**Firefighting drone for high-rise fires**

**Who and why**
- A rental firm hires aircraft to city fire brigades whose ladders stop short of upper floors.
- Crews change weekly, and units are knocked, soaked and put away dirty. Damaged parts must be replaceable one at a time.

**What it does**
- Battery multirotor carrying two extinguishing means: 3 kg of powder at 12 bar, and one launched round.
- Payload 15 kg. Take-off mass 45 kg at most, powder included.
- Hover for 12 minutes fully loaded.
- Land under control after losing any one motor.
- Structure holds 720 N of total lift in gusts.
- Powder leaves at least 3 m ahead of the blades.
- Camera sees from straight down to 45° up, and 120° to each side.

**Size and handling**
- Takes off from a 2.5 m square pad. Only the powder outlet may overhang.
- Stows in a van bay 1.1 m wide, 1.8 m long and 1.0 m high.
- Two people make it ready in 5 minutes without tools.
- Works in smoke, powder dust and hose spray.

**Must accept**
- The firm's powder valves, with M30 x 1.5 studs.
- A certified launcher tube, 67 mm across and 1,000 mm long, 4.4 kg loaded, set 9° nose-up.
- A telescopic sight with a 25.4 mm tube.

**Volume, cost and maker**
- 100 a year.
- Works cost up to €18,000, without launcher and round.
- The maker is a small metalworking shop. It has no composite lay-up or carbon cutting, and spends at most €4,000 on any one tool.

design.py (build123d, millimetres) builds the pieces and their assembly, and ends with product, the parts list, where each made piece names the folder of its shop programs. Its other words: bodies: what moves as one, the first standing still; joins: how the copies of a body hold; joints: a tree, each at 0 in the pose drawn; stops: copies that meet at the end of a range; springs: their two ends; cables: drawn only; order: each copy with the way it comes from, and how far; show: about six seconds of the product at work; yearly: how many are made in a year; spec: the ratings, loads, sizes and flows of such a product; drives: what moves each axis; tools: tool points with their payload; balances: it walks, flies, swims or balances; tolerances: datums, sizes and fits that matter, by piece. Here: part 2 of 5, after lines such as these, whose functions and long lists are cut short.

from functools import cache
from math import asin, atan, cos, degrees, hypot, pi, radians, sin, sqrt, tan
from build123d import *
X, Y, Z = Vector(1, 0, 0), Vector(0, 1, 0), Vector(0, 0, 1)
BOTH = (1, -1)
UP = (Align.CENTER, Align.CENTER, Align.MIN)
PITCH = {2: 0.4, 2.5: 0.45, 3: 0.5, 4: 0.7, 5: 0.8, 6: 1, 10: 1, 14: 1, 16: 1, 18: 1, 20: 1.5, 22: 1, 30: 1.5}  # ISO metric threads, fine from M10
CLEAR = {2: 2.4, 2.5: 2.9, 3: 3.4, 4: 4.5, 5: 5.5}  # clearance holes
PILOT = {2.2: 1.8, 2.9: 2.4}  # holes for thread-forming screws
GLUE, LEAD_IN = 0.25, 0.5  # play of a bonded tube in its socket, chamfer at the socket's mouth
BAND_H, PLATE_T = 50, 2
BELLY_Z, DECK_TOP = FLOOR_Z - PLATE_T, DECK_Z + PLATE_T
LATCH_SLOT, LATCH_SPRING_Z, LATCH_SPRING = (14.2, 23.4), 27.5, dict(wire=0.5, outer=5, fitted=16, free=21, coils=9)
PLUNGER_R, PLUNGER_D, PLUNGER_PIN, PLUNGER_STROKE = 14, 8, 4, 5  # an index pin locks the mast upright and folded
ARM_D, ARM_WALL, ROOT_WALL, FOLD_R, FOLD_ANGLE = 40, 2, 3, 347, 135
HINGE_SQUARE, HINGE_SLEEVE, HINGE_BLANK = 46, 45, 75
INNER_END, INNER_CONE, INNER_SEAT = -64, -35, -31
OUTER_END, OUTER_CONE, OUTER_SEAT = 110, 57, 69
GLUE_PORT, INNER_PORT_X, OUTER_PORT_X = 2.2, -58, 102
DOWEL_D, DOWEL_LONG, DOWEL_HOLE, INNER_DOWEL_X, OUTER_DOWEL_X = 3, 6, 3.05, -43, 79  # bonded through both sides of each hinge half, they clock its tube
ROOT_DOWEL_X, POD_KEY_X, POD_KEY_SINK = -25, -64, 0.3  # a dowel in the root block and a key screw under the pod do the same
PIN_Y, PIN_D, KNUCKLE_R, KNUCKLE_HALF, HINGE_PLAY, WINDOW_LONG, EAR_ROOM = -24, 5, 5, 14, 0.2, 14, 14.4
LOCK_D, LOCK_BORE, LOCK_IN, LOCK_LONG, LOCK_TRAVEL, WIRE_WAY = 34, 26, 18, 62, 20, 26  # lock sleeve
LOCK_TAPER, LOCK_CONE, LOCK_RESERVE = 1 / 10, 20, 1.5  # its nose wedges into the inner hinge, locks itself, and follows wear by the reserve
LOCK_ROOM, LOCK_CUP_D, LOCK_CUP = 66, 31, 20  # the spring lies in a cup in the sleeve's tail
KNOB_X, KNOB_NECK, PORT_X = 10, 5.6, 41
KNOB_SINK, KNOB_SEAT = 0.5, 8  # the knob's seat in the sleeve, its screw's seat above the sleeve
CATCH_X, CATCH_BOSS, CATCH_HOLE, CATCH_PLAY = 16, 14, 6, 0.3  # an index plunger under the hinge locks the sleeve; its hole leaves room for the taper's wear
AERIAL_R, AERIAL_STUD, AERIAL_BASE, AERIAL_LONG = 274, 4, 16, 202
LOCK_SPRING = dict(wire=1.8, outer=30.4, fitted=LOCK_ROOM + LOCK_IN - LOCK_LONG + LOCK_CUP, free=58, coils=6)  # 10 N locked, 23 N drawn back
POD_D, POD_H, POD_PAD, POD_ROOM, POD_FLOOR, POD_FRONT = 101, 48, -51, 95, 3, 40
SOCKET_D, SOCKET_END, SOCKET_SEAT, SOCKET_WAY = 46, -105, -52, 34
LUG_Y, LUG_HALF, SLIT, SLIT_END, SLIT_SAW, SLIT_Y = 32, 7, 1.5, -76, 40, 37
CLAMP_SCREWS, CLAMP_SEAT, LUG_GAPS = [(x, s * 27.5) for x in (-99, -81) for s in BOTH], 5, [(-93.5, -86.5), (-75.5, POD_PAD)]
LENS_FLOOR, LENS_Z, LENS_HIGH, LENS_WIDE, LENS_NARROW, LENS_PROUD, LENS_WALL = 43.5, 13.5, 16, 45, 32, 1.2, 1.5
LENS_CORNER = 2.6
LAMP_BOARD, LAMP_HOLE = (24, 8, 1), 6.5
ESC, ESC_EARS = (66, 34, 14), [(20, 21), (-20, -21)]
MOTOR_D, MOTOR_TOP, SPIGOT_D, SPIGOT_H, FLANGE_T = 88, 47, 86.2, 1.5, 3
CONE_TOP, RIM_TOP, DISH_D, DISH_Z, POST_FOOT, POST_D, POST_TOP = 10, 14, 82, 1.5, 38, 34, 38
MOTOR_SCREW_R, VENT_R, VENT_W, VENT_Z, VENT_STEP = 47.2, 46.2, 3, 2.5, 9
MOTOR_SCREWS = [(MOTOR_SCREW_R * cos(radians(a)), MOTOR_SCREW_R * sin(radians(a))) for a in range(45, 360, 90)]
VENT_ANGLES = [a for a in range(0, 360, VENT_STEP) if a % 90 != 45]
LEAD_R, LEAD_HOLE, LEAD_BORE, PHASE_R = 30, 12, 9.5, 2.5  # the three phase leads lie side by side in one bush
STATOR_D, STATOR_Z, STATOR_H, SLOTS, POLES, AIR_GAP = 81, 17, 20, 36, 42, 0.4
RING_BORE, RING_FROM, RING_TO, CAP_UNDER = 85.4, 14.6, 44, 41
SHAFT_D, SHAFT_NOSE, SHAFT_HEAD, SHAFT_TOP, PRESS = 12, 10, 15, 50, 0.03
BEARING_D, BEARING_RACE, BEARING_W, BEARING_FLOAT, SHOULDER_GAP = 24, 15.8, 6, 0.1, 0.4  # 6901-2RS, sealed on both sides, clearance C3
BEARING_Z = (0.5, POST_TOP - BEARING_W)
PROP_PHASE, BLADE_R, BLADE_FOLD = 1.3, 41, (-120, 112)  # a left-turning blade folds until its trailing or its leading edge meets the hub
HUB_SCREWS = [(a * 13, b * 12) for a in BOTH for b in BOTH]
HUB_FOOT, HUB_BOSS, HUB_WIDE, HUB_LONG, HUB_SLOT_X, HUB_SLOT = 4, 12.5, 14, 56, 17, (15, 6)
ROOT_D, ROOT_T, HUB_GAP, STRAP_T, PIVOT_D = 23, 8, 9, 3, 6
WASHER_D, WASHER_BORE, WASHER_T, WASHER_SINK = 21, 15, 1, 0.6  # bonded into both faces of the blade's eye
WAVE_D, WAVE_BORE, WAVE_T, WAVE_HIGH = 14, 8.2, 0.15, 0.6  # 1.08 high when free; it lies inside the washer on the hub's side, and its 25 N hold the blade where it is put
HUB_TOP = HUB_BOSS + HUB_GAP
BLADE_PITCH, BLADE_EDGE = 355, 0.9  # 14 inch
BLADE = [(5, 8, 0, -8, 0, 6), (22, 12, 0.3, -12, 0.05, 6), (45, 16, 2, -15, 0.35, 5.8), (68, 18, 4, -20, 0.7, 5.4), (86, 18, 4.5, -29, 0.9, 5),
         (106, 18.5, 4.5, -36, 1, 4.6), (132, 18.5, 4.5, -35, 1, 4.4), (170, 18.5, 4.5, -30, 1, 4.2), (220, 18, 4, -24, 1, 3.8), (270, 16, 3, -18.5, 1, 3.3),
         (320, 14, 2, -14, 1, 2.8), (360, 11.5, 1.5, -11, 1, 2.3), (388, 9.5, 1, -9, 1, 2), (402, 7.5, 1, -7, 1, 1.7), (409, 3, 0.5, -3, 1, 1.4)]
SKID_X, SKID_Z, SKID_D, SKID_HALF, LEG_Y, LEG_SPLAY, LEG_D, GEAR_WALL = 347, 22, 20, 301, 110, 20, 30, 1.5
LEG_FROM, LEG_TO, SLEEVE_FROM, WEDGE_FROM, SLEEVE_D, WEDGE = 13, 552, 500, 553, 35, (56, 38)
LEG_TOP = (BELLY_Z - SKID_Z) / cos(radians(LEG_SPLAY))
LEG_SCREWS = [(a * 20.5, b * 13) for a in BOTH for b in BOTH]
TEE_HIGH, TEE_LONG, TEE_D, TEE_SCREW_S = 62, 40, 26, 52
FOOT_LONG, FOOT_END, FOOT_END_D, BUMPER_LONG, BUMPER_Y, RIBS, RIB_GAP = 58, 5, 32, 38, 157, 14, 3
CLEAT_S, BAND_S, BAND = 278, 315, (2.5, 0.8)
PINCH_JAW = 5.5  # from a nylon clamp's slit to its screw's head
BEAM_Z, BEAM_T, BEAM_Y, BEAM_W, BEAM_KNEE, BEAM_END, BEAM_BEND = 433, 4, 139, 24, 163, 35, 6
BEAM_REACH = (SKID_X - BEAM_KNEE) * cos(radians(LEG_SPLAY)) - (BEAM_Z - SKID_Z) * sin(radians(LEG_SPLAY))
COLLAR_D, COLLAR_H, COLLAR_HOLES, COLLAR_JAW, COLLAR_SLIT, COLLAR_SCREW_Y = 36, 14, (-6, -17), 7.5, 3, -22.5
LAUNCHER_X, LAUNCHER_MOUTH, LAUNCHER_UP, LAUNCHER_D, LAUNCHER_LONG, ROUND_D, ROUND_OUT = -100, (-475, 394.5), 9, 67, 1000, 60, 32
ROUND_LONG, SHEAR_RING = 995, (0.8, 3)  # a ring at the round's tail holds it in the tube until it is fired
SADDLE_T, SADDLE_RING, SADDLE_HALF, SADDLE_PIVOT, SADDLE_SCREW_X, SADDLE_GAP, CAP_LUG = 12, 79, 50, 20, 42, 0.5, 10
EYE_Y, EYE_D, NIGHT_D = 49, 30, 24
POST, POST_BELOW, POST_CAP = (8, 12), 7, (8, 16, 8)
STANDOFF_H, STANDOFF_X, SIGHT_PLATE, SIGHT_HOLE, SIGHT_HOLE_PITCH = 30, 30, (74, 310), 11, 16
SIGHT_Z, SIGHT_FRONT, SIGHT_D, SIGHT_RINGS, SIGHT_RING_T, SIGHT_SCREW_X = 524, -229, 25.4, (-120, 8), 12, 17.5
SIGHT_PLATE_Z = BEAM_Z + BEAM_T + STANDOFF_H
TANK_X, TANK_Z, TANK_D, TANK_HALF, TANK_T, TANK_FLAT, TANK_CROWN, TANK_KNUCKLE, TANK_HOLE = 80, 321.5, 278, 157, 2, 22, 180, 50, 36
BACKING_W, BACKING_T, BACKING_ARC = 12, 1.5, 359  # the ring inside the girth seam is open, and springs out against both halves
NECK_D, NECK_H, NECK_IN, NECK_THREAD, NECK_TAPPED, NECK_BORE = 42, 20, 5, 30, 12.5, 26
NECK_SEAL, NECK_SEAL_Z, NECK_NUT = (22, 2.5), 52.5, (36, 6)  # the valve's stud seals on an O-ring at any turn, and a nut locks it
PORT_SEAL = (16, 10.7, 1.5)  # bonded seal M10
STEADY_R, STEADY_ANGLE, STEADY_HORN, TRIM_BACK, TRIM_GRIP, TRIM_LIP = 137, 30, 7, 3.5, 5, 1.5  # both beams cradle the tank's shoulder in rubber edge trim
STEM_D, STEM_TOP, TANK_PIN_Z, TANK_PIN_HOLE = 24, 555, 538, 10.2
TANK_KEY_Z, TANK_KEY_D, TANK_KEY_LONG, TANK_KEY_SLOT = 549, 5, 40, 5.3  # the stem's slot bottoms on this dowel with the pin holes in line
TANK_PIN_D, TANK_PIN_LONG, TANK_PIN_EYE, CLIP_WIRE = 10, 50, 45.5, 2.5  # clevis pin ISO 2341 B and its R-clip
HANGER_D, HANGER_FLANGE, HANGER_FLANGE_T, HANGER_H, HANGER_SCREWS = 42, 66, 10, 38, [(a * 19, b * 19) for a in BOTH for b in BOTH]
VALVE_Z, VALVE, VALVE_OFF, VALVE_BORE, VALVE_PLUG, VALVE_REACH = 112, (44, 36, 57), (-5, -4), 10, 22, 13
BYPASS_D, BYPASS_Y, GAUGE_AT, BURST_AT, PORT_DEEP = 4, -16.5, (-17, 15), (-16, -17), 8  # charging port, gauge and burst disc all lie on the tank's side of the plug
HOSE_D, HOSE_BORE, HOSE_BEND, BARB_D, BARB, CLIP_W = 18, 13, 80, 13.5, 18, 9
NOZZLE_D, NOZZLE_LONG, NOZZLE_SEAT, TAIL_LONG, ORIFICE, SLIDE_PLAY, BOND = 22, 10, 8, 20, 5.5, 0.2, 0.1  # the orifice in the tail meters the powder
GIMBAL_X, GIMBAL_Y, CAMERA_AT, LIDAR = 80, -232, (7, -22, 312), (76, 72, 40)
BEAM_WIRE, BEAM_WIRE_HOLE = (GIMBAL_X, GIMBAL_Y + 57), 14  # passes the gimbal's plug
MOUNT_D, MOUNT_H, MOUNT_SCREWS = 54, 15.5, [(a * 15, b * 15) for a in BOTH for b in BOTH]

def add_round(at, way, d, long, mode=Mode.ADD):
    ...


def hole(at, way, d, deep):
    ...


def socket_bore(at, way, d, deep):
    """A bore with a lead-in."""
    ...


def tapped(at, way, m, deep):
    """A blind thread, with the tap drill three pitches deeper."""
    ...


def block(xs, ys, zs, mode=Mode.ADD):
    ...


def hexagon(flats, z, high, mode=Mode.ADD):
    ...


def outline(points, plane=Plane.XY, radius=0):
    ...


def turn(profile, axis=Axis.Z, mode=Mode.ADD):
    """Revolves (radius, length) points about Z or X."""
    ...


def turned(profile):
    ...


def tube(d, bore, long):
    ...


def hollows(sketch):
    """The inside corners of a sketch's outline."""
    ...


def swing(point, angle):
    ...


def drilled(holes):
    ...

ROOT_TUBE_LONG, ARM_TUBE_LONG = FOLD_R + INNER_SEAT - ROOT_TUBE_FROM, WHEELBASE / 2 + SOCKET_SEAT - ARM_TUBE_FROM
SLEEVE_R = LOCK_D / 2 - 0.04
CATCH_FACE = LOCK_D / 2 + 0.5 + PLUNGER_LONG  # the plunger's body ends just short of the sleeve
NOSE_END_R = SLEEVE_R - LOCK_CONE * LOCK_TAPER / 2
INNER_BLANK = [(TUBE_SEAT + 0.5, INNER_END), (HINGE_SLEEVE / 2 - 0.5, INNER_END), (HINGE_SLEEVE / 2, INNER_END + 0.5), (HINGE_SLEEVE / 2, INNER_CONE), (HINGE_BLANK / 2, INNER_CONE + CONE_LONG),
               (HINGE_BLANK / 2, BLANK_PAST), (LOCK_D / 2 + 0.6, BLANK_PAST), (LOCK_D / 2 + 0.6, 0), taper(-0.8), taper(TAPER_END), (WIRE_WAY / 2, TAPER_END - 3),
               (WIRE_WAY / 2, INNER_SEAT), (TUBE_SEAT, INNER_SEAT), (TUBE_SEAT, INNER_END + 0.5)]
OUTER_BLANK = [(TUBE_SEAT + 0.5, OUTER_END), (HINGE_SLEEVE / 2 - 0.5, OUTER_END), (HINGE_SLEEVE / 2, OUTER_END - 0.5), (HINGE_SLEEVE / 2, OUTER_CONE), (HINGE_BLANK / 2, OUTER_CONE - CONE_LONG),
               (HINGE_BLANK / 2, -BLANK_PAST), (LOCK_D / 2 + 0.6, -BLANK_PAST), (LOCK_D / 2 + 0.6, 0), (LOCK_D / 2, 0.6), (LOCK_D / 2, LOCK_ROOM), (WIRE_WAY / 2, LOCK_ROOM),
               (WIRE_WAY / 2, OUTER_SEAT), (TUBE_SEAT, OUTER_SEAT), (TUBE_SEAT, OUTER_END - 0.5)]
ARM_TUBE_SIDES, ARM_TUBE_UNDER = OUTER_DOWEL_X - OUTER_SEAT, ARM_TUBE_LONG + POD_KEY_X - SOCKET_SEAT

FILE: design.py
@cache
def make_arm_tube():
    with BuildPart() as piece:
        add(tube(ARM_D, ARM_D - 2 * ARM_WALL, ARM_TUBE_LONG))
        hole((0, -ARM_D, ARM_TUBE_SIDES), Y, DOWEL_HOLE, 2 * ARM_D)
        hole((0, 0, ARM_TUBE_UNDER), X, 3.1, ARM_D)
    return piece.part


def tube_ports(port_x, dowel_x):
    hole((port_x, 0, 0), Z, GLUE_PORT, HINGE_SLEEVE)
    hole((dowel_x, -HINGE_SLEEVE, 0), Y, DOWEL_HOLE, 2 * HINGE_SLEEVE)


@cache
def make_inner_hinge():
    half = HINGE_SQUARE / 2
    stop = [(x, y + PIN_Y) for x, y in (swing((t, -half - PIN_Y), -FOLD_ANGLE) for t in (0, 10.5))]  # the folded arm lands on this web
    with BuildPart() as hinge:
        with BuildSketch() as plan:
            Polygon((0, half + 1.5), (-3, half + 1.5), (-5.5, half), (INNER_END, half), (INNER_END, -half), (stop[1][0] + stop[1][1] + half - 4, -half), stop[1], stop[0], (0, PIN_Y), align=None)
            with Locations((0, PIN_Y)):
                Circle(KNUCKLE_R)
            fillet([v for v in hollows(plan.sketch_local) if v.Y < PIN_Y and v.X > -KNUCKLE_R], 2.6)
        extrude(amount=half, both=True)
        turn(INNER_BLANK, Axis.X, Mode.INTERSECT)
        for s in BOTH:
            hole((0, PIN_Y, s * KNUCKLE_HALF), s * Z, EAR_ROOM, half)
        hole((0, PIN_Y, -half), Z, PIN_D, HINGE_SQUARE)
        tube_ports(INNER_PORT_X, INNER_DOWEL_X)
    return hinge.part


@cache
def make_outer_hinge():
    half, gap = HINGE_SQUARE / 2, KNUCKLE_HALF + HINGE_PLAY
    with BuildPart() as hinge:
        with BuildSketch() as plan:
            Rectangle(OUTER_END, HINGE_SQUARE, align=(Align.MIN, Align.CENTER))
            with Locations((0, PIN_Y)):
                Circle(KNUCKLE_R)
            fillet(hollows(plan.sketch_local), 1.6)
        extrude(amount=half, both=True)
        turn(OUTER_BLANK, Axis.X, Mode.INTERSECT)
        with BuildSketch(Plane.XZ.offset(-PIN_Y - KNUCKLE_R - 0.4)):
            RectangleRounded(2 * WINDOW_LONG, 2 * gap, 3.2)
        extrude(amount=15, mode=Mode.SUBTRACT)
        block((-KNUCKLE_R, 0), (PIN_Y, 0), (-gap, gap), Mode.SUBTRACT)  # the seam is flat from ear to ear
        with BuildSketch(Plane.XY.offset(12)):
            with Locations((KNOB_X + (LOCK_TRAVEL - LOCK_RESERVE) / 2, 0)):
                SlotCenterToCenter(LOCK_TRAVEL + LOCK_RESERVE - 0.4, KNOB_NECK + 0.4)
        extrude(amount=half, mode=Mode.SUBTRACT)
        hole((0, PIN_Y, -half), Z, PIN_D, HINGE_SQUARE)
        hole((PORT_X, 0, 0), Z, 5, half)  # grease port
        add_round((CATCH_X, 0, 3 - half), -Z, CATCH_BOSS, CATCH_FACE + 3 - half)
        hole((CATCH_X, 0, -CATCH_FACE), Z, PLUNGER_D + BOND, CATCH_FACE - LOCK_BORE / 2)
        tube_ports(OUTER_PORT_X, OUTER_DOWEL_X)
    return hinge.part


PIN_R, PIN_UNDER, PIN_RELIEF = PIN_D / 2 - 0.015, -HINGE_SQUARE - 0.1, (1, 0.2)  # ground, with a relief under the head; the groove takes a DIN 6799 clip
HINGE_PIN = [(0, 2.5), (3.7, 2.5), (4.5, 1.7), (4.5, 0), (PIN_R, 0), (PIN_R, PIN_UNDER), (2, PIN_UNDER), (2, PIN_UNDER - 0.9),
             (PIN_R, PIN_UNDER - 0.9), (PIN_R, PIN_UNDER - 2.4), (PIN_R - 0.5, PIN_UNDER - 2.9), (0, PIN_UNDER - 2.9)]
LOCK_SLEEVE = [(LOCK_BORE / 2, 2), (LOCK_BORE / 2 + 0.4, 0.8), (LOCK_BORE / 2 + 1.4, 0), (NOSE_END_R - 0.6, 0), (NOSE_END_R + 0.3 * LOCK_TAPER, 0.6), (SLEEVE_R, LOCK_CONE), (SLEEVE_R, LOCK_LONG - 0.3), (SLEEVE_R - 0.3, LOCK_LONG),
               (LOCK_CUP_D / 2, LOCK_LONG), (LOCK_CUP_D / 2, LOCK_LONG - LOCK_CUP), (LOCK_BORE / 2, LOCK_LONG - LOCK_CUP)]
LOCK_KNOB = [(3, 15), (4, 15), (5, 14), (5, 6.4), (KNOB_NECK / 2, 6.4), (KNOB_NECK / 2, -KNOB_SINK), (CLEAR[3] / 2, -KNOB_SINK), (CLEAR[3] / 2, KNOB_SEAT), (3, KNOB_SEAT)]


@cache
def make_hinge_pin():
    wide, deep = PIN_RELIEF
    with BuildPart() as pin:
        turn(HINGE_PIN)
        with BuildSketch(Plane.XZ):
            with Locations((PIN_R - deep + wide, -wide / 2)):
                SlotOverall(2 * wide, wide)
        revolve(mode=Mode.SUBTRACT)
    return pin.part


@cache
def make_lock_sleeve():
    with BuildPart() as sleeve:
        turn(LOCK_SLEEVE)
        hole((0, 0, LOCK_IN + KNOB_X), -X, 3, LOCK_D)
        hole((0, 0, LOCK_IN + CATCH_X + (CATCH_HOLE - PLUNGER_PIN) / 2 - CATCH_PLAY), X, CATCH_HOLE, LOCK_D)
        hole((KNOB_SINK - SLEEVE_R, 0, LOCK_IN + KNOB_X), -X, KNOB_NECK + 0.1, 2)
    return sleeve.part


@cache
def make_lock_knob():
    return turned(LOCK_KNOB)


def coil(spring):
    return tube(spring["outer"], spring["outer"] - 2 * spring["wire"], spring["fitted"])


@cache
def make_lock_spring():
    return coil(LOCK_SPRING)


@cache
def make_latch_spring():
    return coil(LATCH_SPRING)


@cache
def make_antenna_base():
    with BuildPart() as base:
        turn([(0, AERIAL_STUD), (3, AERIAL_STUD), (3, 0), (6, 0), (6, -5), (4.5, -6), (4.5, -AERIAL_BASE), (3, -AERIAL_BASE), (3, -AERIAL_BASE - 10), (0, -AERIAL_BASE - 10)])
        hexagon(10, -10, 5)
    return base.part


@cache
def make_antenna_rod():
    return turned([(0, -AERIAL_BASE - 10), (3.02, -AERIAL_BASE - 10), (3.02, -AERIAL_BASE), (5.5, -AERIAL_BASE), (5.5, -128), (2.6, -146), (2.4, 2 - AERIAL_LONG), (1.5, -AERIAL_LONG), (0, -AERIAL_LONG)])


def lens_outline(plane, grow=0):
    wide, narrow, high = LENS_WIDE / 2 + grow * 1.5, LENS_NARROW / 2 + grow * 0.7, LENS_HIGH / 2 + grow
    return outline([(-narrow, -high), (narrow, -high), (wide, high), (-wide, high)], plane, max(LENS_CORNER + grow, 0.6))


@cache
def make_pod():
    r, pad = POD_D / 2, POD_PAD
    with BuildPart() as pod:
        with BuildSketch() as plan:
            Circle(r)
            Polygon((pad, -LUG_Y), (pad, LUG_Y), (-30, LUG_Y + 6), (-30, -LUG_Y - 6), align=None)
            fillet(hollows(plan.sketch_local), 10.5)
        extrude(amount=POD_H / 2, both=True)
        with BuildSketch(Plane.YZ.offset(pad)) as socket:
            Circle(SOCKET_D / 2)
            Rectangle(2 * LUG_Y, 2 * LUG_HALF)
            fillet(hollows(socket.sketch_local), 6.2)
        extrude(amount=SOCKET_END - pad)
        with BuildSketch(mode=Mode.PRIVATE) as room:
            Circle(POD_ROOM / 2)
            with Locations(*MOTOR_SCREWS):
                Circle(4, mode=Mode.SUBTRACT)
            with Locations((POD_FRONT, 0)):
                Rectangle(20, POD_D, align=(Align.MIN, Align.CENTER), mode=Mode.SUBTRACT)
            fillet([v for v in room.vertices() if Vector(v).length > POD_ROOM / 2 - 0.1 and abs(v.Y) > 1], 4.2)
        shape = room.sketch
        for s in BOTH:
            face = Plane(s * Z * POD_FLOOR / 2, x_dir=X, z_dir=s * Z)
            extrude(face * shape, amount=POD_H, mode=Mode.SUBTRACT)
            hole(s * Z * POD_H / 2, -s * Z, SPIGOT_D + 0.1, SPIGOT_H + 0.5)
            extrude(lens_outline(Plane((LENS_FLOOR, 0, s * LENS_Z), x_dir=s * Y, z_dir=X)), amount=10, mode=Mode.SUBTRACT)
            hole((POD_FRONT - 1, 0, s * LENS_Z), X, LAMP_HOLE, 6)
            for x, y in MOTOR_SCREWS:
                tapped((x, y, s * POD_H / 2), -s * Z, 3, 8.5)
            for x, y in ESC_EARS:
                hole((x, s * y, -POD_FLOOR), Z, 3, 2 * POD_FLOOR)
            with BuildSketch():  # parts the two lugs from each other and from the pad
                for x0, x1 in LUG_GAPS:
                    with Locations(((x0 + x1) / 2, s * (SOCKET_D / 2 + 10.2))):
                        RectangleRounded(x1 - x0, 20, 3.1)
            extrude(amount=POD_H / 2, both=True, mode=Mode.SUBTRACT)
            with BuildSketch():
                SlotCenterPoint(((SOCKET_END + SLIT_END) / 2, s * SLIT_Y), (SLIT_END, s * SLIT_Y), SLIT_SAW)
            extrude(amount=SLIT / 2, both=True, mode=Mode.SUBTRACT)
        socket_bore((SOCKET_END, 0, 0), X, ARM_D + 0.05, SOCKET_SEAT - SOCKET_END)
        hole((SOCKET_END, 0, 0), X, SOCKET_WAY, -SOCKET_END - POD_FRONT)
        for x, y in CLAMP_SCREWS:
            hole((x, y, CLAMP_SEAT), Z, 6, POD_H / 2)
            hole((x, y, 0), Z, CLEAR[3], POD_H / 2)
            hole((x, y, 0), -Z, 3, POD_H / 2)
        hole((POD_KEY_X, 0, 0), -Z, 3, SOCKET_D)
        hole((POD_KEY_X, 0, POD_KEY_SINK - SOCKET_D / 2), -Z, 6, 1)
    return pod.part


def lens_body(inset):
    """z runs outward from the recess's floor."""
    with BuildPart() as body:
        loft([lens_outline(Plane.XY, -0.1 - inset).face(), lens_outline(Plane.XY.offset(10), -0.3 - inset).face()], ruled=True)
        with Locations(Plane((0, 0, -LENS_FLOOR), z_dir=Y)):
            Cylinder(POD_D / 2 + LENS_PROUD - inset, 40, mode=Mode.INTERSECT)
        fillet(body.faces().sort_by(Axis.Z)[-1].edges(), 0.45 if inset else 0.9)
    return body.part


@cache
def make_lens():
    with BuildPart() as lens:
        add(lens_body(0))
        add(lens_body(LENS_WALL), mode=Mode.SUBTRACT)
    return lens.part


@cache
def make_lamp_board():
    with BuildPart() as board:
        Box(*LAMP_BOARD, align=UP)
    return board.part


@cache
def make_speed_controller():
    with BuildPart() as esc:
        Box(*ESC, align=UP)
        fillet(esc.edges().filter_by(Axis.Z), 3)
        with BuildSketch():
            with Locations(*[(x, y * 0.85) for x, y in ESC_EARS]):
                RectangleRounded(9, 15, 3)
            drilled([(*at, CLEAR[3]) for at in ESC_EARS])
        extrude(amount=2)
    return esc.part


# ---------------------------------------------------------------- motors and propellers
BASE_OUTSIDE = [(POST_D / 2 - 0.52, POST_TOP), (POST_D / 2 - 0.02, POST_TOP - 0.5), (POST_D / 2 - 0.02, STATOR_Z), (POST_FOOT / 2, STATOR_Z), (POST_FOOT / 2, RIM_TOP), (MOTOR_D / 2, RIM_TOP), (MOTOR_D / 2, CONE_TOP),
                (POD_D / 2, FLANGE_T), (POD_D / 2, 0), (SPIGOT_D / 2, 0), (SPIGOT_D / 2, 0.5 - SPIGOT_H), (SPIGOT_D / 2 - 0.5, -SPIGOT_H)]
SEAT_R, JOURNAL_R = (BEARING_D + 0.02) / 2, (SHAFT_D + 0.005) / 2  # H7, where the outer rings settle and are then bonded, and k5
BASE_BORE = [(SEAT_R + 0.5, -SPIGOT_H), (SEAT_R, 0.5 - SPIGOT_H), (SEAT_R, BEARING_Z[0] + BEARING_W), (10.5, BEARING_Z[0] + BEARING_W), (10.5, BEARING_Z[1] - BEARING_FLOAT),
             (SEAT_R, BEARING_Z[1] - BEARING_FLOAT), (SEAT_R, POST_TOP - 0.5), (SEAT_R + 0.5, POST_TOP)]
LEAD_HOLES = [swing((LEAD_R, 0), a) for a in range(0, 360, 60)]
NOSE_R, SHOULDER_Z = (SHAFT_NOSE + PRESS) / 2, POST_TOP - SHOULDER_GAP  # the cap lands on the upper inner ring, and clamps both rings and their spacer
MOTOR_SHAFT = [(0, SHAFT_TOP), (NOSE_R - 0.4, SHAFT_TOP), (NOSE_R, SHAFT_TOP - 0.8), (NOSE_R, SHOULDER_Z), (JOURNAL_R - 0.3, SHOULDER_Z), (JOURNAL_R, SHOULDER_Z - 0.3), (JOURNAL_R, BEARING_Z[0]),
               (SHAFT_HEAD / 2, BEARING_Z[0]), (SHAFT_HEAD / 2, BEARING_Z[0] - 1.5), (0, BEARING_Z[0] - 1.5)]
CAP_SEAT = (RING_BORE - 0.06) / 2  # bonded into the flux ring
BELL_CAP = [(SHAFT_NOSE / 2 + 0.3, POST_TOP), (SHAFT_HEAD / 2, POST_TOP), (SHAFT_HEAD / 2, CAP_UNDER), (CAP_SEAT - 0.4, CAP_UNDER), (CAP_SEAT, CAP_UNDER + 0.4), (CAP_SEAT, RING_TO), (MOTOR_D / 2, RING_TO),
            (MOTOR_D / 2, MOTOR_TOP - 2), (MOTOR_D / 2 - 2, MOTOR_TOP), (SHAFT_NOSE / 2, MOTOR_TOP), (SHAFT_NOSE / 2, POST_TOP + 0.3)]
CAP_RECESS = (44, 80, 3.5)  # inner and outer diameter, depth


@cache
def make_motor_base():
    with BuildPart() as base:
        turn(BASE_OUTSIDE + BASE_BORE)
        turn([(POST_FOOT / 2, DISH_Z), (DISH_D / 2, DISH_Z), (DISH_D / 2, RIM_TOP), (POST_FOOT / 2, RIM_TOP)], mode=Mode.SUBTRACT)
        with BuildSketch(Plane.XY.offset(VENT_Z)):
            for a in VENT_ANGLES:
                with Locations(swing((VENT_R + 4, 0), a)):
                    SlotCenterToCenter(8, VENT_W, rotation=a)
        extrude(amount=RIM_TOP, mode=Mode.SUBTRACT)
        with BuildSketch(Plane.XY.offset(-SPIGOT_H)):
            with Locations(*[swing((VENT_R, 0), a) for a in VENT_ANGLES]):
                Circle(VENT_W / 2)
            with Locations(*LEAD_HOLES):
                Circle(LEAD_HOLE / 2)
            with Locations(*MOTOR_SCREWS):
                Circle(CLEAR[3] / 2)
        extrude(amount=SPIGOT_H + FLANGE_T, mode=Mode.SUBTRACT)
        for at in MOTOR_SCREWS:
            hole((*at, FLANGE_T), Z, 6, RIM_TOP)
    return base.part


@cache
def make_stator():
    with BuildPart() as stator:
        with BuildSketch():
            Circle(STATOR_D / 2)
            Circle(POST_D / 2, mode=Mode.SUBTRACT)
            with PolarLocations(STATOR_D / 2, SLOTS):
                Rectangle(5, 1.8, mode=Mode.SUBTRACT)
        extrude(amount=STATOR_H)
        turn([(23, 0), (24, -3), (36.5, -3), (37.5, 0), (37.5, STATOR_H), (36.5, STATOR_H + 3), (24, STATOR_H + 3), (23, STATOR_H)])  # windings
    return stator.part


@cache
def make_magnets():
    inner = STATOR_D / 2 + AIR_GAP
    with BuildPart() as magnets:
        with BuildSketch():
            Circle(RING_BORE / 2 - 0.02)
            Circle(inner, mode=Mode.SUBTRACT)
            with PolarLocations(inner, POLES):
                Rectangle(2, 0.9, mode=Mode.SUBTRACT)
        extrude(amount=STATOR_H)
    return magnets.part


@cache
def make_flux_ring():
    return tube(MOTOR_D, RING_BORE, RING_TO - RING_FROM)


@cache
def make_bell_cap():
    inner, outer, deep = CAP_RECESS
    with BuildPart() as cap:
        turn(BELL_CAP)
        turn([(inner / 2, CAP_UNDER), (outer / 2, CAP_UNDER), (outer / 2, CAP_UNDER + deep), (inner / 2, CAP_UNDER + deep)], mode=Mode.SUBTRACT)
        for at in HUB_SCREWS:
            hole((*at, CAP_UNDER), Z, 3, 10)
    return cap.part


@cache
def make_motor_shaft():
    with BuildPart() as shaft:
        turn(MOTOR_SHAFT)
        tapped((0, 0, SHAFT_TOP), -Z, 4, 10)
    return shaft.part


@cache
def make_bearing_inner():
    return tube(BEARING_RACE, SHAFT_D, BEARING_W)


@cache
def make_bearing_outer():
    return tube(BEARING_D, BEARING_RACE + 0.1, BEARING_W)


SPACER_BORE, SPACER_LONG = SHAFT_D + 0.1, BEARING_Z[1] - BEARING_Z[0] - BEARING_W


@cache
def make_bearing_spacer():
    with BuildPart() as spacer:
        Cylinder(SHAFT_HEAD / 2, SPACER_LONG, align=UP)
        socket_bore((0, 0, SPACER_LONG), -Z, SPACER_BORE, SPACER_LONG)
    return spacer.part


def hub_slots():
    with Locations((HUB_SLOT_X, 0), (-HUB_SLOT_X, 0)):
        SlotOverall(*HUB_SLOT, mode=Mode.SUBTRACT)


@cache
def make_hub():
    with BuildPart() as hub:
        with BuildSketch() as foot:
            Rectangle(2 * BLADE_R, HUB_WIDE)
            RectangleRounded(36, 34, 5)
            with Locations((BLADE_R, 0), (-BLADE_R, 0)):
                Circle(ROOT_D / 2)
            fillet(hollows(foot.sketch_local), 4.2)
        extrude(amount=HUB_FOOT)
        with BuildSketch() as waist:
            Rectangle(2 * BLADE_R, HUB_WIDE)
            with Locations((BLADE_R, 0), (-BLADE_R, 0)):
                Circle(ROOT_D / 2)
            fillet(hollows(waist.sketch_local), 4.2)
        extrude(amount=HUB_BOSS)
        with BuildSketch() as spine:
            Rectangle(HUB_LONG, HUB_WIDE)
            fillet(spine.vertices(), 2)
        extrude(amount=HUB_TOP)
        with BuildSketch(Plane.XY.offset(HUB_TOP)):
            with Locations((HUB_SLOT_X, 0), (-HUB_SLOT_X, 0)):
                SlotOverall(*HUB_SLOT)
        extrude(amount=-14, mode=Mode.SUBTRACT)
        hole((0, 0, 0), Z, SHAFT_NOSE + 0.1, SHAFT_TOP - MOTOR_TOP + 0.5)
        hole((0, 0, 0), Z, CLEAR[4], HUB_TOP)
        for s in BOTH:
            hole((s * BLADE_R, 0, 0), Z, 5, HUB_BOSS)
        for at in HUB_SCREWS:
            hole((*at, 0), Z, CLEAR[3], HUB_FOOT)
    return hub.part


@cache
def make_hub_strap():
    with BuildPart() as strap:
        with BuildSketch() as plan:
            Rectangle(2 * BLADE_R, HUB_WIDE)
            Circle(9)
            with Locations((BLADE_R, 0), (-BLADE_R, 0)):
                Circle(ROOT_D / 2 - 1)
            fillet(hollows(plan.sketch_local), 4)
            hub_slots()
            drilled([(0, 0, CLEAR[4]), (BLADE_R, 0, PIVOT_D), (-BLADE_R, 0, PIVOT_D)])  # reamed, to carry the blade bolts' shoulders
        extrude(amount=STRAP_T)
    return strap.part


def aerofoil(x, nose_y, nose_z, tail_y, twist, thick, hand):
    """One station: a full back and a nearly flat face between two narrow edge lands."""
    tail_z = nose_z - (nose_y - tail_y) * twist * BLADE_PITCH / (2 * pi * (BLADE_R + x))
    share = [(0, 0), (0.06, 0.55), (0.3, 1), (0.65, 0.68), (1, 0)]  # of the chord, of the thickness
    back = 0.5 + 0.3 * twist
    sides = [[Vector(x, hand * (nose_y + (tail_y - nose_y) * c), nose_z + (tail_z - nose_z) * c + s * (BLADE_EDGE / 2 + part * t * (thick - BLADE_EDGE))) for c, t in share] for s, part in ((1, back), (-1, 1 - back))]
    curves = [Edge.make_spline(side, parameters=[c for c, _ in share]) for side in sides]
    return Wire([curves[0], Edge.make_line(sides[0][-1], sides[1][-1]), curves[1], Edge.make_line(sides[1][0], sides[0][0])])


def blade(hand):
    t, inner, outer = ROOT_T / 2, (WASHER_BORE - BOND) / 2, (WASHER_D + BOND) / 2
    with BuildPart() as piece:
        add(Solid.make_loft([aerofoil(*row, hand) for row in BLADE]))
        Cylinder(ROOT_D / 2, ROOT_T)
        for s in BOTH:  # the washers' grooves, round the eye's metal bush
            turn([(inner, s * t), (inner, s * (t - WASHER_SINK)), (outer, s * (t - WASHER_SINK)), (outer, s * t)], mode=Mode.SUBTRACT)
        hole((0, 0, -t), Z, PIVOT_D + 0.05, ROOT_T)
    return piece.part


@cache
def make_left_turning_blade():
    return blade(1)


@cache
def make_right_turning_blade():
    return blade(-1)


@cache
def make_blade_washer():
    return tube(WASHER_D, WASHER_BORE, WASHER_T)


@cache
def make_wave_washer():
    crest, turns = (WAVE_HIGH - WAVE_T) / 2, [radians(a) for a in range(0, 360, 10)]
    rims = [Edge.make_spline([(d / 2 * cos(a), d / 2 * sin(a), crest + crest * cos(3 * a)) for a in turns], periodic=True) for d in (WAVE_BORE, WAVE_D)]
    with BuildPart() as washer:
        extrude(Face.make_surface_from_curves(*rims), amount=WAVE_T, dir=Z)
    return washer.part


# ---------------------------------------------------------------- landing gear
@cache
def make_leg_tube():
    return tube(LEG_D, LEG_D - 2 * GEAR_WALL, LEG_TO - LEG_FROM)


@cache
def make_skid_tube():
    return tube(SKID_D, SKID_D - 2 * GEAR_WALL, 2 * SKID_HALF)


SOCKET_TOP = Plane((0, 0, LEG_TOP - SLEEVE_FROM), x_dir=(cos(radians(LEG_SPLAY)), 0, -sin(radians(LEG_SPLAY))), z_dir=(sin(radians(LEG_SPLAY)), 0, cos(radians(LEG_SPLAY))))


@cache
def make_leg_socket():
    with BuildPart() as socket:
        with BuildSketch(Plane.XY.offset(WEDGE_FROM - SLEEVE_FROM)):
            RectangleRounded(*WEDGE, 5)
        extrude(amount=40)
        split(bisect_by=SOCKET_TOP, keep=Keep.BOTTOM)
        Cylinder(SLEEVE_D / 2, WEDGE_FROM - SLEEVE_FROM, align=UP)
        socket_bore((0, 0, 0), Z, LEG_D + GLUE, LEG_TO - SLEEVE_FROM)
        hole((0, 0, 0), Z, 26, 100)
        for x, y in LEG_SCREWS:
            tapped(SOCKET_TOP.from_local_coords((x, y, 0)), -SOCKET_TOP.z_dir, 4, 9.5)
    return socket.part


def pinch(at, out, across, high, reach):
    """A slit lug, drawn shut by a thread-forming screw that comes in along across."""
    with Locations(Plane(Vector(at) - out * reach / 2 - across * PINCH_JAW, x_dir=out, z_dir=across)):
        Box(reach + 9, high, PINCH_JAW + 8, align=UP)
    with Locations(Plane(Vector(at) - out * reach / 2, x_dir=out, z_dir=across)):
        Box(reach + 10, 2.4 * high, 1.2, mode=Mode.SUBTRACT)
    hole(at, -across, CLEAR[3], 8)
    hole(at, across, PILOT[2.9], 9)


TEE_SCREW = Vector(0, -LEG_D / 2 - 6.5, TEE_SCREW_S)


@cache
def make_tee():
    with BuildPart() as tee:
        turn([(0, 0), (TEE_D / 2 - 1, 0), (SLEEVE_D / 2, 14), (SLEEVE_D / 2, TEE_HIGH - 1), (SLEEVE_D / 2 - 1, TEE_HIGH), (0, TEE_HIGH)])
        add_round((0, -TEE_LONG / 2, 0), Y, TEE_D, TEE_LONG)
        pinch(TEE_SCREW, -Y, X, 14, 7)
        socket_bore((0, 0, TEE_HIGH), -Z, LEG_D + 0.1, TEE_HIGH - LEG_FROM)
        hole((0, -TEE_LONG, 0), Y, SKID_D + GLUE, 2 * TEE_LONG)
    return tee.part


def barrel(long, bore_from):
    """A ribbed rubber barrel on the skid, widest in its middle."""
    with BuildPart() as piece:
        with BuildSketch(Plane.XZ):
            with BuildLine():
                ThreePointArc((FOOT_END_D / 2, -long / 2), (SKID_Z, 0), (FOOT_END_D / 2, long / 2))
                Polyline((FOOT_END_D / 2, long / 2), (0, long / 2), (0, -long / 2), (FOOT_END_D / 2, -long / 2))
            make_face()
        revolve()
        for k in range(RIBS):
            with BuildSketch(Plane.XZ.rotated((0, 0, k * 360 / RIBS))) as groove:
                with BuildLine():
                    ThreePointArc((FOOT_END_D / 2 - 1, -long / 2 - 1), (SKID_Z - 2.2, 0), (FOOT_END_D / 2 - 1, long / 2 + 1))
                    Polyline((FOOT_END_D / 2 - 1, long / 2 + 1), (30, long / 2 + 1), (30, -long / 2 - 1), (FOOT_END_D / 2 - 1, -long / 2 - 1))
                make_face()
            extrude(amount=RIB_GAP / 2, both=True, mode=Mode.SUBTRACT)
        hole((0, 0, bore_from - long / 2), Z, SKID_D + BOND, long)
    return piece.part


@cache
def make_foot():
    return barrel(FOOT_LONG, FOOT_END)


@cache
def make_bumper():
    return barrel(BUMPER_LONG, 0)


@cache
def make_leg_cleat():
    with BuildPart() as cleat:
        with BuildSketch(Plane.XZ) as side:
            with Locations((-LEG_D / 2 - 3, 0)):
                RectangleRounded(18, 14, 3)
        extrude(amount=6, both=True)
        Cylinder(LEG_D / 2 + 0.05, 30, mode=Mode.SUBTRACT)
        hole((-LEG_D / 2 - 6, 0, -10), Z, 4.5, 20)
    return cleat.part


@cache
def make_leg_band():
    wide, thick = BAND
    with BuildPart() as band:
        Cylinder(LEG_D / 2 + thick, wide)
        block((-2.5, 2.5), (LEG_D / 2, LEG_D / 2 + 3.6), (-2.3, 2.3))  # its head lies behind the leg
        Cylinder(LEG_D / 2, 2 * wide, mode=Mode.SUBTRACT)
    return band.part


# ---------------------------------------------------------------- payload frame
@cache
def make_beam_collar():
    reach = BEAM_Y - LEG_Y
    with BuildPart() as collar:
        with BuildSketch() as plan:
            Circle(COLLAR_D / 2)
            add(outline([(COLLAR_JAW, -8), (COLLAR_JAW, -reach - 6), (COLLAR_HOLES[1] - 6, -reach - 6), (COLLAR_HOLES[1] - 6, -reach + 6), (-10, -8)], radius=3))
            fillet(hollows(plan.sketch_local), 4.2)
            Circle(LEG_D / 2 + 0.025, mode=Mode.SUBTRACT)
            Rectangle(COLLAR_SLIT, 2 * reach, align=(Align.CENTER, Align.MAX), mode=Mode.SUBTRACT)
            drilled([(x, -reach, 4) for x in COLLAR_HOLES])
        extrude(amount=COLLAR_H / 2, both=True)
        hole((0, COLLAR_SCREW_Y, 0), X, CLEAR[3], COLLAR_JAW)
        tapped((-COLLAR_SLIT / 2, COLLAR_SCREW_Y, 0), -X, 3, 8.5)
    return collar.part


POST_X = [LAUNCHER_X + s * (SADDLE_HALF + POST[0] / 2) for s in BOTH]
STANDOFFS_X = [LAUNCHER_X + s * STANDOFF_X for s in BOTH]


def beam_plan(side, half):
    """The beam from above, reaching half to each end; side -1 is the front one, with the gimbal's tongue."""
    with BuildSketch() as plan:
        with Locations((0, side * BEAM_Y)):
            Rectangle(2 * half, BEAM_W)
        if side < 0:
            with Locations((GIMBAL_X, (GIMBAL_Y - 28 - BEAM_Y) / 2)):
                RectangleRounded(60, -GIMBAL_Y + 28 - BEAM_Y, 6)
            fillet(hollows(plan.sketch_local), 10)
            drilled([(GIMBAL_X + x, GIMBAL_Y + y, CLEAR[3]) for x, y in MOUNT_SCREWS] + [(*BEAM_WIRE, BEAM_WIRE_HOLE)])
        reach, tip = swing((0, STEADY_R), -STEADY_ANGLE - 1)  # two horns carry the cradle round the tank
        with Locations((TANK_X, side * (tip + BEAM_Y) / 2)):
            RectangleRounded(2 * (reach + STEADY_HORN), BEAM_Y - tip, 3)
        fillet(hollows(plan.sketch_local), 3)
        drilled([(x, side * BEAM_Y, CLEAR[4]) for x in POST_X + STANDOFFS_X] + [(TANK_X, 0, 2 * STEADY_R)])
    return plan.sketch


def beam(side):
    lean = radians(LEG_SPLAY)
    with BuildPart() as piece:
        with BuildSketch(Plane.XZ) as front:
            knees = (BEAM_KNEE, BEAM_KNEE - BEAM_T * tan(lean / 2))
            tip = (BEAM_KNEE + BEAM_END * cos(lean), BEAM_END * sin(lean))
            end = [(knees[0], 0), tip, (tip[0] - BEAM_T * sin(lean), tip[1] + BEAM_T * cos(lean)), (knees[1], BEAM_T)]
            Polygon(*end, *[(-x, z) for x, z in end[::-1]], align=None)
            for x, radius in zip(knees, (BEAM_BEND + BEAM_T, BEAM_BEND)):
                fillet([v for v in front.vertices() if abs(abs(v.X) - x) < 0.01], radius)
        extrude(amount=300, both=True)
        extrude(beam_plan(side, 250), amount=40, mode=Mode.INTERSECT)
        for s in BOTH:
            for x in COLLAR_HOLES:
                hole((s * (BEAM_KNEE + (BEAM_REACH + x) * cos(lean)), side * BEAM_Y, (BEAM_REACH + x) * sin(lean)), (-s * sin(lean), 0, cos(lean)), CLEAR[4], BEAM_T)
    return piece.part


@cache
def make_front_beam():
    return beam(-1)


@cache
def make_rear_beam():
    return beam(1)


@cache
def make_edge_trim():
    back, grip = STEADY_R - TRIM_BACK, STEADY_R + TRIM_GRIP
    section = [(back, -TRIM_LIP), (grip, -TRIM_LIP), (grip, 0), (STEADY_R, 0), (STEADY_R, BEAM_T), (grip, BEAM_T), (grip, BEAM_T + TRIM_LIP), (back, BEAM_T + TRIM_LIP)]
    with BuildPart() as trim:
        revolve(outline(section, Plane.XZ.rotated((0, 0, -STEADY_ANGLE))), Axis.Z, 2 * STEADY_ANGLE)
    return trim.part


RISE = radians(LAUNCHER_UP)
SADDLE_S = [(s * BEAM_Y - LAUNCHER_MOUTH[0] - SADDLE_PIVOT * sin(RISE)) / cos(RISE) for s in (-1, 1)]
PIVOT_Z = [LAUNCHER_MOUTH[1] - s * sin(RISE) + SADDLE_PIVOT * cos(RISE) for s in SADDLE_S]


def post(pivot_z):
    drop = BEAM_Z - pivot_z
    with BuildPart() as piece:
        block((-POST[0] / 2, POST[0] / 2), (-POST[1] / 2, POST[1] / 2), (-drop - POST_BELOW, 0))
        tapped((0, 0, 0), -Z, 4, 10)
        hole((-POST[0], 0, -drop), X, CLEAR[4], 2 * POST[0])
    return piece.part


@cache
def make_front_post():
    return post(PIVOT_Z[0])


@cache
def make_rear_post():
    return post(PIVOT_Z[1])

@cache
def make_post_cap():
    with BuildPart() as cap:
        Box(*POST_CAP, align=UP)
        hole((0, 0, 0), Z, CLEAR[4], POST_CAP[2])
    return cap.part


@cache
def make_saddle():
    with BuildPart() as saddle:
        with BuildSketch() as plan:
            Circle(SADDLE_RING / 2)
            Rectangle(2 * SADDLE_HALF, SADDLE_PIVOT + 6, align=(Align.CENTER, Align.MIN))
            with Locations((0, EYE_Y)):
                Circle(EYE_D / 2)
            with Locations((0, SADDLE_GAP)):
                Rectangle(200, 100, align=(Align.CENTER, Align.MAX), mode=Mode.SUBTRACT)
            fillet(hollows(plan.sketch_local), 4.2)
            drilled([(0, 0, LAUNCHER_D), (0, EYE_Y, NIGHT_D + BOND)])
        extrude(amount=SADDLE_T / 2, both=True)
        for s in BOTH:
            tapped((s * SADDLE_SCREW_X, SADDLE_GAP, 0), Y, 4, 11)
            tapped((s * SADDLE_HALF, SADDLE_PIVOT, 0), -s * X, 4, 9)
        hole((0, EYE_Y, 0), X, 3, EYE_D)  # the night camera's set screw
    return saddle.part


@cache
def make_saddle_cap():
    with BuildPart() as cap:
        with BuildSketch() as plan:
            Circle(SADDLE_RING / 2 - 2)
            Rectangle(2 * SADDLE_SCREW_X + 11, CAP_LUG, align=(Align.CENTER, Align.MAX))
            with Locations((0, -SADDLE_GAP)):
                Rectangle(200, 100, align=(Align.CENTER, Align.MIN), mode=Mode.SUBTRACT)
            fillet(hollows(plan.sketch_local), 1.6)
            Circle(LAUNCHER_D / 2, mode=Mode.SUBTRACT)
        extrude(amount=SADDLE_T / 2, both=True)
        for s in BOTH:
            hole((s * SADDLE_SCREW_X, 0, 0), -Y, CLEAR[4], CAP_LUG)
    return cap.part


@cache
def make_launcher():
    # Taken as a recoilless unit whose rear cap blows out
    r, bore, floor = LAUNCHER_D / 2, ROUND_D / 2, ROUND_LONG - ROUND_OUT
    groove, ledge = bore + SHEAR_RING[0], floor - SHEAR_RING[1]
    return turned([(bore, 0), (34, 0), (35, 1), (35, 14), (r, 16), (r, LAUNCHER_LONG - 2), (r - 2, LAUNCHER_LONG), (0, LAUNCHER_LONG), (0, floor), (groove, floor), (groove, ledge), (bore, ledge)])


@cache
def make_round():
    r, ring, ledge = ROUND_D / 2, ROUND_D / 2 + SHEAR_RING[0], ROUND_LONG - SHEAR_RING[1]
    return turned([(0, 1), (r - 5, 1), (r - 4, 0), (r - 2, 0), (r, 2), (r, ledge), (ring, ledge), (ring, ROUND_LONG), (0, ROUND_LONG)])


@cache
def make_night_camera():
    r = NIGHT_D / 2
    return turned([(0, -9), (r - 4, -9), (r - 1, -14), (r + 2, -14), (r + 2, -SADDLE_T / 2), (r, -SADDLE_T / 2), (r, 44), (r - 2, 46), (0, 46)])


@cache
def make_sight_plate():
    rows = [y for y in range(-144, 145, SIGHT_HOLE_PITCH)]
    keep = [(s * STANDOFF_X, t * BEAM_Y) for s in BOTH for t in BOTH] + [(x, y) for y in SIGHT_RINGS for x in (-8, 0, 8)]
    spots = [(x, y) for k, y in enumerate(rows) for x in ((-24, -8, 8, 24), (-16, 0, 16))[k % 2]]
    with BuildPart() as plate:
        with BuildSketch():
            RectangleRounded(*SIGHT_PLATE, 5)
            drilled([(x, y, SIGHT_HOLE) for x, y in spots if all(hypot(x - a, y - b) > 11 for a, b in keep)])
            drilled([(*at, CLEAR[4]) for at in keep[:4]] + [(s * 6, y, CLEAR[3]) for y in SIGHT_RINGS for s in BOTH])
        extrude(amount=PLATE_T)
    return plate.part


SIGHT_RISE = SIGHT_Z - SIGHT_PLATE_Z - PLATE_T


@cache
def make_sight_stand():
    wide = SIGHT_SCREW_X + 4.5
    side = [(wide, -SADDLE_GAP), (wide, -12), (11, -24), (11, -SIGHT_RISE)]
    with BuildPart() as stand:
        with BuildSketch() as plan:
            Polygon(*side, *[(-x, y) for x, y in side[::-1]], align=None)
            fillet(hollows(plan.sketch_local), 6)
            Circle(SIGHT_D / 2, mode=Mode.SUBTRACT)
            with Locations((0, -30)):
                SlotOverall(20, 11, rotation=90, mode=Mode.SUBTRACT)
        extrude(amount=SIGHT_RING_T / 2, both=True)
        for s in BOTH:
            tapped((s * SIGHT_SCREW_X, -SADDLE_GAP, 0), -Y, 3, 8)
            tapped((s * 6, -SIGHT_RISE, 0), Y, 3, 7)
    return stand.part


@cache
def make_sight_cap():
    with BuildPart() as cap:
        with BuildSketch() as plan:
            Circle(SIGHT_D / 2 + 2)
            Rectangle(2 * SIGHT_SCREW_X + 9, 6, align=(Align.CENTER, Align.MIN))
            with Locations((0, SADDLE_GAP)):
                Rectangle(100, 50, align=(Align.CENTER, Align.MAX), mode=Mode.SUBTRACT)
            fillet(hollows(plan.sketch_local), 1.6)
            Circle(SIGHT_D / 2, mode=Mode.SUBTRACT)
        extrude(amount=SIGHT_RING_T / 2, both=True)
        for s in BOTH:
            hole((s * SIGHT_SCREW_X, 0, 0), Y, CLEAR[3], 6)
    return cap.part


@cache
def make_sight():
    r = SIGHT_D / 2
    with BuildPart() as sight:
        turn([(0, 8), (20, 8), (20, 0), (23, 0), (24, 1), (24, 14), (26, 16), (26, 72), (r, 98), (r, 150), (18, 155), (18, 195), (r, 200), (r, 255), (20, 270), (20, 330), (0, 330)])
        with BuildSketch(Plane.XY.offset(22)):
            with PolarLocations(26, 14):
                Rectangle(3, 3.5)
        extrude(amount=44, mode=Mode.SUBTRACT)
        for way in (X, -Y):
            add_round((0, 0, 175), way, 20, 30)  # turrets
    return sight.part


@cache
def make_sight_glass():
    return turned([(0, 4), (10, 4.6), (20, 6), (20, 8), (0, 8)])


# ---------------------------------------------------------------- tank, valve and lance
def tank_line(inset):
    """Crown, knuckle and wall of one half as points and radii; z rises from the seam."""
    reach = TANK_D / 2 - TANK_KNUCKLE - TANK_FLAT
    angle = asin(reach / (TANK_CROWN - TANK_KNUCKLE))
    crown, knuckle = TANK_CROWN - inset, TANK_KNUCKLE - inset
    meet = (TANK_FLAT + crown * sin(angle), TANK_HALF - TANK_CROWN + crown * cos(angle))
    wall_top = (TANK_D / 2 - inset, meet[1] - knuckle * cos(angle))
    return [(TANK_HOLE / 2 + 0.1, TANK_HALF - inset), (TANK_FLAT, TANK_HALF - inset), meet, wall_top, (wall_top[0], 0)], crown, knuckle


@cache
def make_tank_half():
    with BuildPart() as half:
        with BuildSketch(Plane.XZ):
            with BuildLine():
                for inset in (0, TANK_T):
                    points, crown, knuckle = tank_line(inset)
                    Line(*points[:2])
                    RadiusArc(*points[1:3], crown)
                    RadiusArc(*points[2:4], knuckle)
                    Line(*points[3:])
                for k in (0, -1):
                    Line(tank_line(0)[0][k], tank_line(TANK_T)[0][k])
            make_face()
        revolve()
    return half.part


BACKING_D = TANK_D - 2 * TANK_T - 0.1


@cache
def make_backing_ring():
    with BuildPart() as ring:
        with BuildSketch(Plane.XZ):
            with Locations(((BACKING_D - BACKING_T) / 2, 0)):
                Rectangle(BACKING_T, BACKING_W)
        revolve(revolution_arc=BACKING_ARC)
    return ring.part


STEM_H = STEM_TOP - TANK_Z - TANK_HALF
NECK_CORE, NECK_RELIEF = (NECK_THREAD - PITCH[NECK_THREAD]) / 2, NECK_H - NECK_TAPPED - 2.5
TANK_NECK = [(NECK_THREAD / 2, NECK_H), (NECK_D / 2 - 0.5, NECK_H), (NECK_D / 2, NECK_H - 0.5), (NECK_D / 2, 0), (TANK_HOLE / 2, 0), (TANK_HOLE / 2, -NECK_IN), (NECK_BORE / 2, -NECK_IN),
             (NECK_BORE / 2, NECK_RELIEF - 2.2), (NECK_CORE, NECK_RELIEF), (NECK_CORE, NECK_H - NECK_TAPPED), (NECK_THREAD / 2, NECK_H - NECK_TAPPED)]
TANK_KEY_FLOOR = TANK_KEY_Z - TANK_KEY_D / 2 - 0.1 - TANK_Z - TANK_HALF
TANK_STEM = [(7, STEM_H), (STEM_D / 2 - 1, STEM_H), (STEM_D / 2, STEM_H - 1), (STEM_D / 2, 4), (NECK_D / 2, 4), (NECK_D / 2, 0), (TANK_HOLE / 2, 0), (TANK_HOLE / 2, -3), (0, -3), (0, STEM_H - 50), (7, STEM_H - 50)]
HANGER = [(STEM_D / 2 + 0.125, 0), (HANGER_FLANGE / 2, 0), (HANGER_FLANGE / 2, -HANGER_FLANGE_T), (HANGER_D / 2, -HANGER_FLANGE_T), (HANGER_D / 2, 0.5 - HANGER_H), (HANGER_D / 2 - 0.5, -HANGER_H),
          (STEM_D / 2 + 1.125, -HANGER_H), (STEM_D / 2 + 0.125, 1 - HANGER_H)]


@cache
def make_tank_neck():
    return turned(TANK_NECK)  # M30 x 1.5 extinguisher neck


@cache
def make_tank_stem():
    with BuildPart() as stem:
        turn(TANK_STEM)
        hole((-STEM_D, 0, TANK_PIN_Z - TANK_Z - TANK_HALF), X, TANK_PIN_HOLE, 2 * STEM_D)
        block((-TANK_KEY_SLOT / 2, TANK_KEY_SLOT / 2), (-STEM_D, STEM_D), (TANK_KEY_FLOOR, STEM_H), Mode.SUBTRACT)
    return stem.part


@cache
def make_tank_hanger():
    with BuildPart() as hanger:
        turn(HANGER)
        hole((-HANGER_D, 0, TANK_PIN_Z - BELLY_Z), X, TANK_PIN_HOLE, 2 * HANGER_D)
        hole((0, -HANGER_D, TANK_KEY_Z - BELLY_Z), Y, TANK_KEY_D + 0.05, 2 * HANGER_D)
        for at in HANGER_SCREWS:
            hole((*at, 0), -Z, 4, HANGER_FLANGE_T)
    return hanger.part


@cache
def make_tank_pin():
    r = TANK_PIN_D / 2
    with BuildPart() as pin:
        turn([(0, -TANK_PIN_LONG), (r - 0.8, -TANK_PIN_LONG), (r, 2 - TANK_PIN_LONG), (r, 0), (9, 0), (9, 3), (8, 4), (0, 4)])
        hole((-r, 0, -TANK_PIN_EYE), X, 3.2, TANK_PIN_D)
    return pin.part


@cache
def make_tank_pin_clip():
    grip, loop, bend, y, long = (TANK_PIN_D + CLIP_WIRE) / 2 + 0.05, 6, 5, 8, 45
    x = sqrt((grip + bend) ** 2 - y ** 2)  # the bends before and behind the pin have their centres at (-x, y) and (x, y)
    back = -x - sqrt((bend + loop) ** 2 - (y - loop) ** 2)
    f, g, tip = loop / (loop + bend), grip / (grip + bend), long + back - loop - CLIP_WIRE / 2
    with BuildPart() as clip:
        with BuildLine() as wire:
            last = Line((tip, 0), (back, 0))
            for end in ((back - f * (x + back), loop + f * (y - loop)), (-g * x, g * y), (g * x, g * y), (x + 0.77 * bend, y - 0.64 * bend)):
                last = TangentArc(last @ 1, end, tangent=last % 1)
        with BuildSketch(Plane((tip, 0, 0), z_dir=-X)):
            Circle(CLIP_WIRE / 2)
        sweep(path=wire.line)
    return clip.part


@cache
def o_ring(bore, cord):
    with BuildPart() as ring:
        Torus((bore + cord) / 2, cord / 2)
    return ring.part


@cache
def make_port_seal():
    return tube(*PORT_SEAL)


VALVE_TOP, VALVE_REAR = VALVE[2] / 2 - 4, VALVE_OFF[1] + VALVE[1] / 2
STUD_THREAD, STUD_TOP, NECK_MOUTH_Z = VALVE_TOP + 18, NECK_SEAL_Z + 4.5, TANK_Z - TANK_HALF - NECK_H - VALVE_Z


@cache
def make_valve_body():
    (x, y), w, deep, h = VALVE_OFF, VALVE[0] / 2, VALVE[1] / 2, VALVE[2] / 2
    r, spigot, groove = NECK_THREAD / 2, NECK_BORE / 2 - 0.05, NECK_SEAL[0] / 2
    with BuildPart() as valve:
        with Locations((x, y, -2)):
            Box(*VALVE[:2], VALVE[2] - 4)
        chamfer(valve.edges().filter_by(Axis.Y), 4)
        block((x - w - 45, x - w - 3), (y - deep, y + deep), (-4, h - 4))  # actuator and its motor
        block((x - w - 42, x - w - 9), (y - deep, y + deep), (-34, 0))
        add_round((0, 0, 0), -X, 26, w + 9)
        turn([(0, VALVE_TOP), (r, VALVE_TOP), (r, STUD_THREAD), (spigot, STUD_THREAD), (spigot, NECK_SEAL_Z - 1.65), (groove, NECK_SEAL_Z - 1.65), (groove, NECK_SEAL_Z + 1.65), (spigot, NECK_SEAL_Z + 1.65),
              (spigot, STUD_TOP - 0.8), (spigot - 0.8, STUD_TOP), (0, STUD_TOP)])
        add_round((0, y + deep, 0), Y, BARB_D, BARB + 2)
        for a in BOTH:
            for b in BOTH:
                add_round((x + a * 16, y - deep, b * 17 - 2), -Y, 5.5, 2)  # cover screws
        hole((VALVE_REACH, 0, 0), -X, VALVE_PLUG, 2 * VALVE_REACH)
        hole((0, 0, 0), -X, 8, w + 20)
        hole((0, 0, 0), Z, VALVE_BORE, 60)
        hole((0, 0, 0), Y, VALVE_BORE, 60)
        hole((0, 0, -h), Z, 10, 10)
        hole((0, 0, -h), Z, 8, 14.5)
        for px, pz in (GAUGE_AT, BURST_AT):
            hole((px, VALVE_REAR, pz), -Y, 10, PORT_DEEP)
            hole((px, VALVE_REAR, pz), -Y, BYPASS_D + 1, VALVE_REAR + BYPASS_D)
            hole((px, 0, pz), X, BYPASS_D, -px - 2)
            hole((0, -2, pz), -Y, BYPASS_D, -BYPASS_Y - 2)
        hole((0, BYPASS_Y, BURST_AT[1] - BYPASS_D), Z, BYPASS_D + 1, GAUGE_AT[1] - BURST_AT[1] + 2 * BYPASS_D)  # past the plug, to the tank
    return valve.part


@cache
def make_valve_plug():
    with BuildPart() as plug:
        add_round((VALVE_REACH - 0.1, 0, 0), -X, VALVE_PLUG - 0.06, 2 * VALVE_REACH - 0.2)
        add_round((0, 0, 0), -X, 7.9, VALVE[0] / 2 + 19)
        Sphere(VALVE_BORE / 2, mode=Mode.SUBTRACT)
        for way in (Y, -Z):
            hole((0, 0, 0), way, VALVE_BORE - 0.2, VALVE_PLUG)
    return plug.part
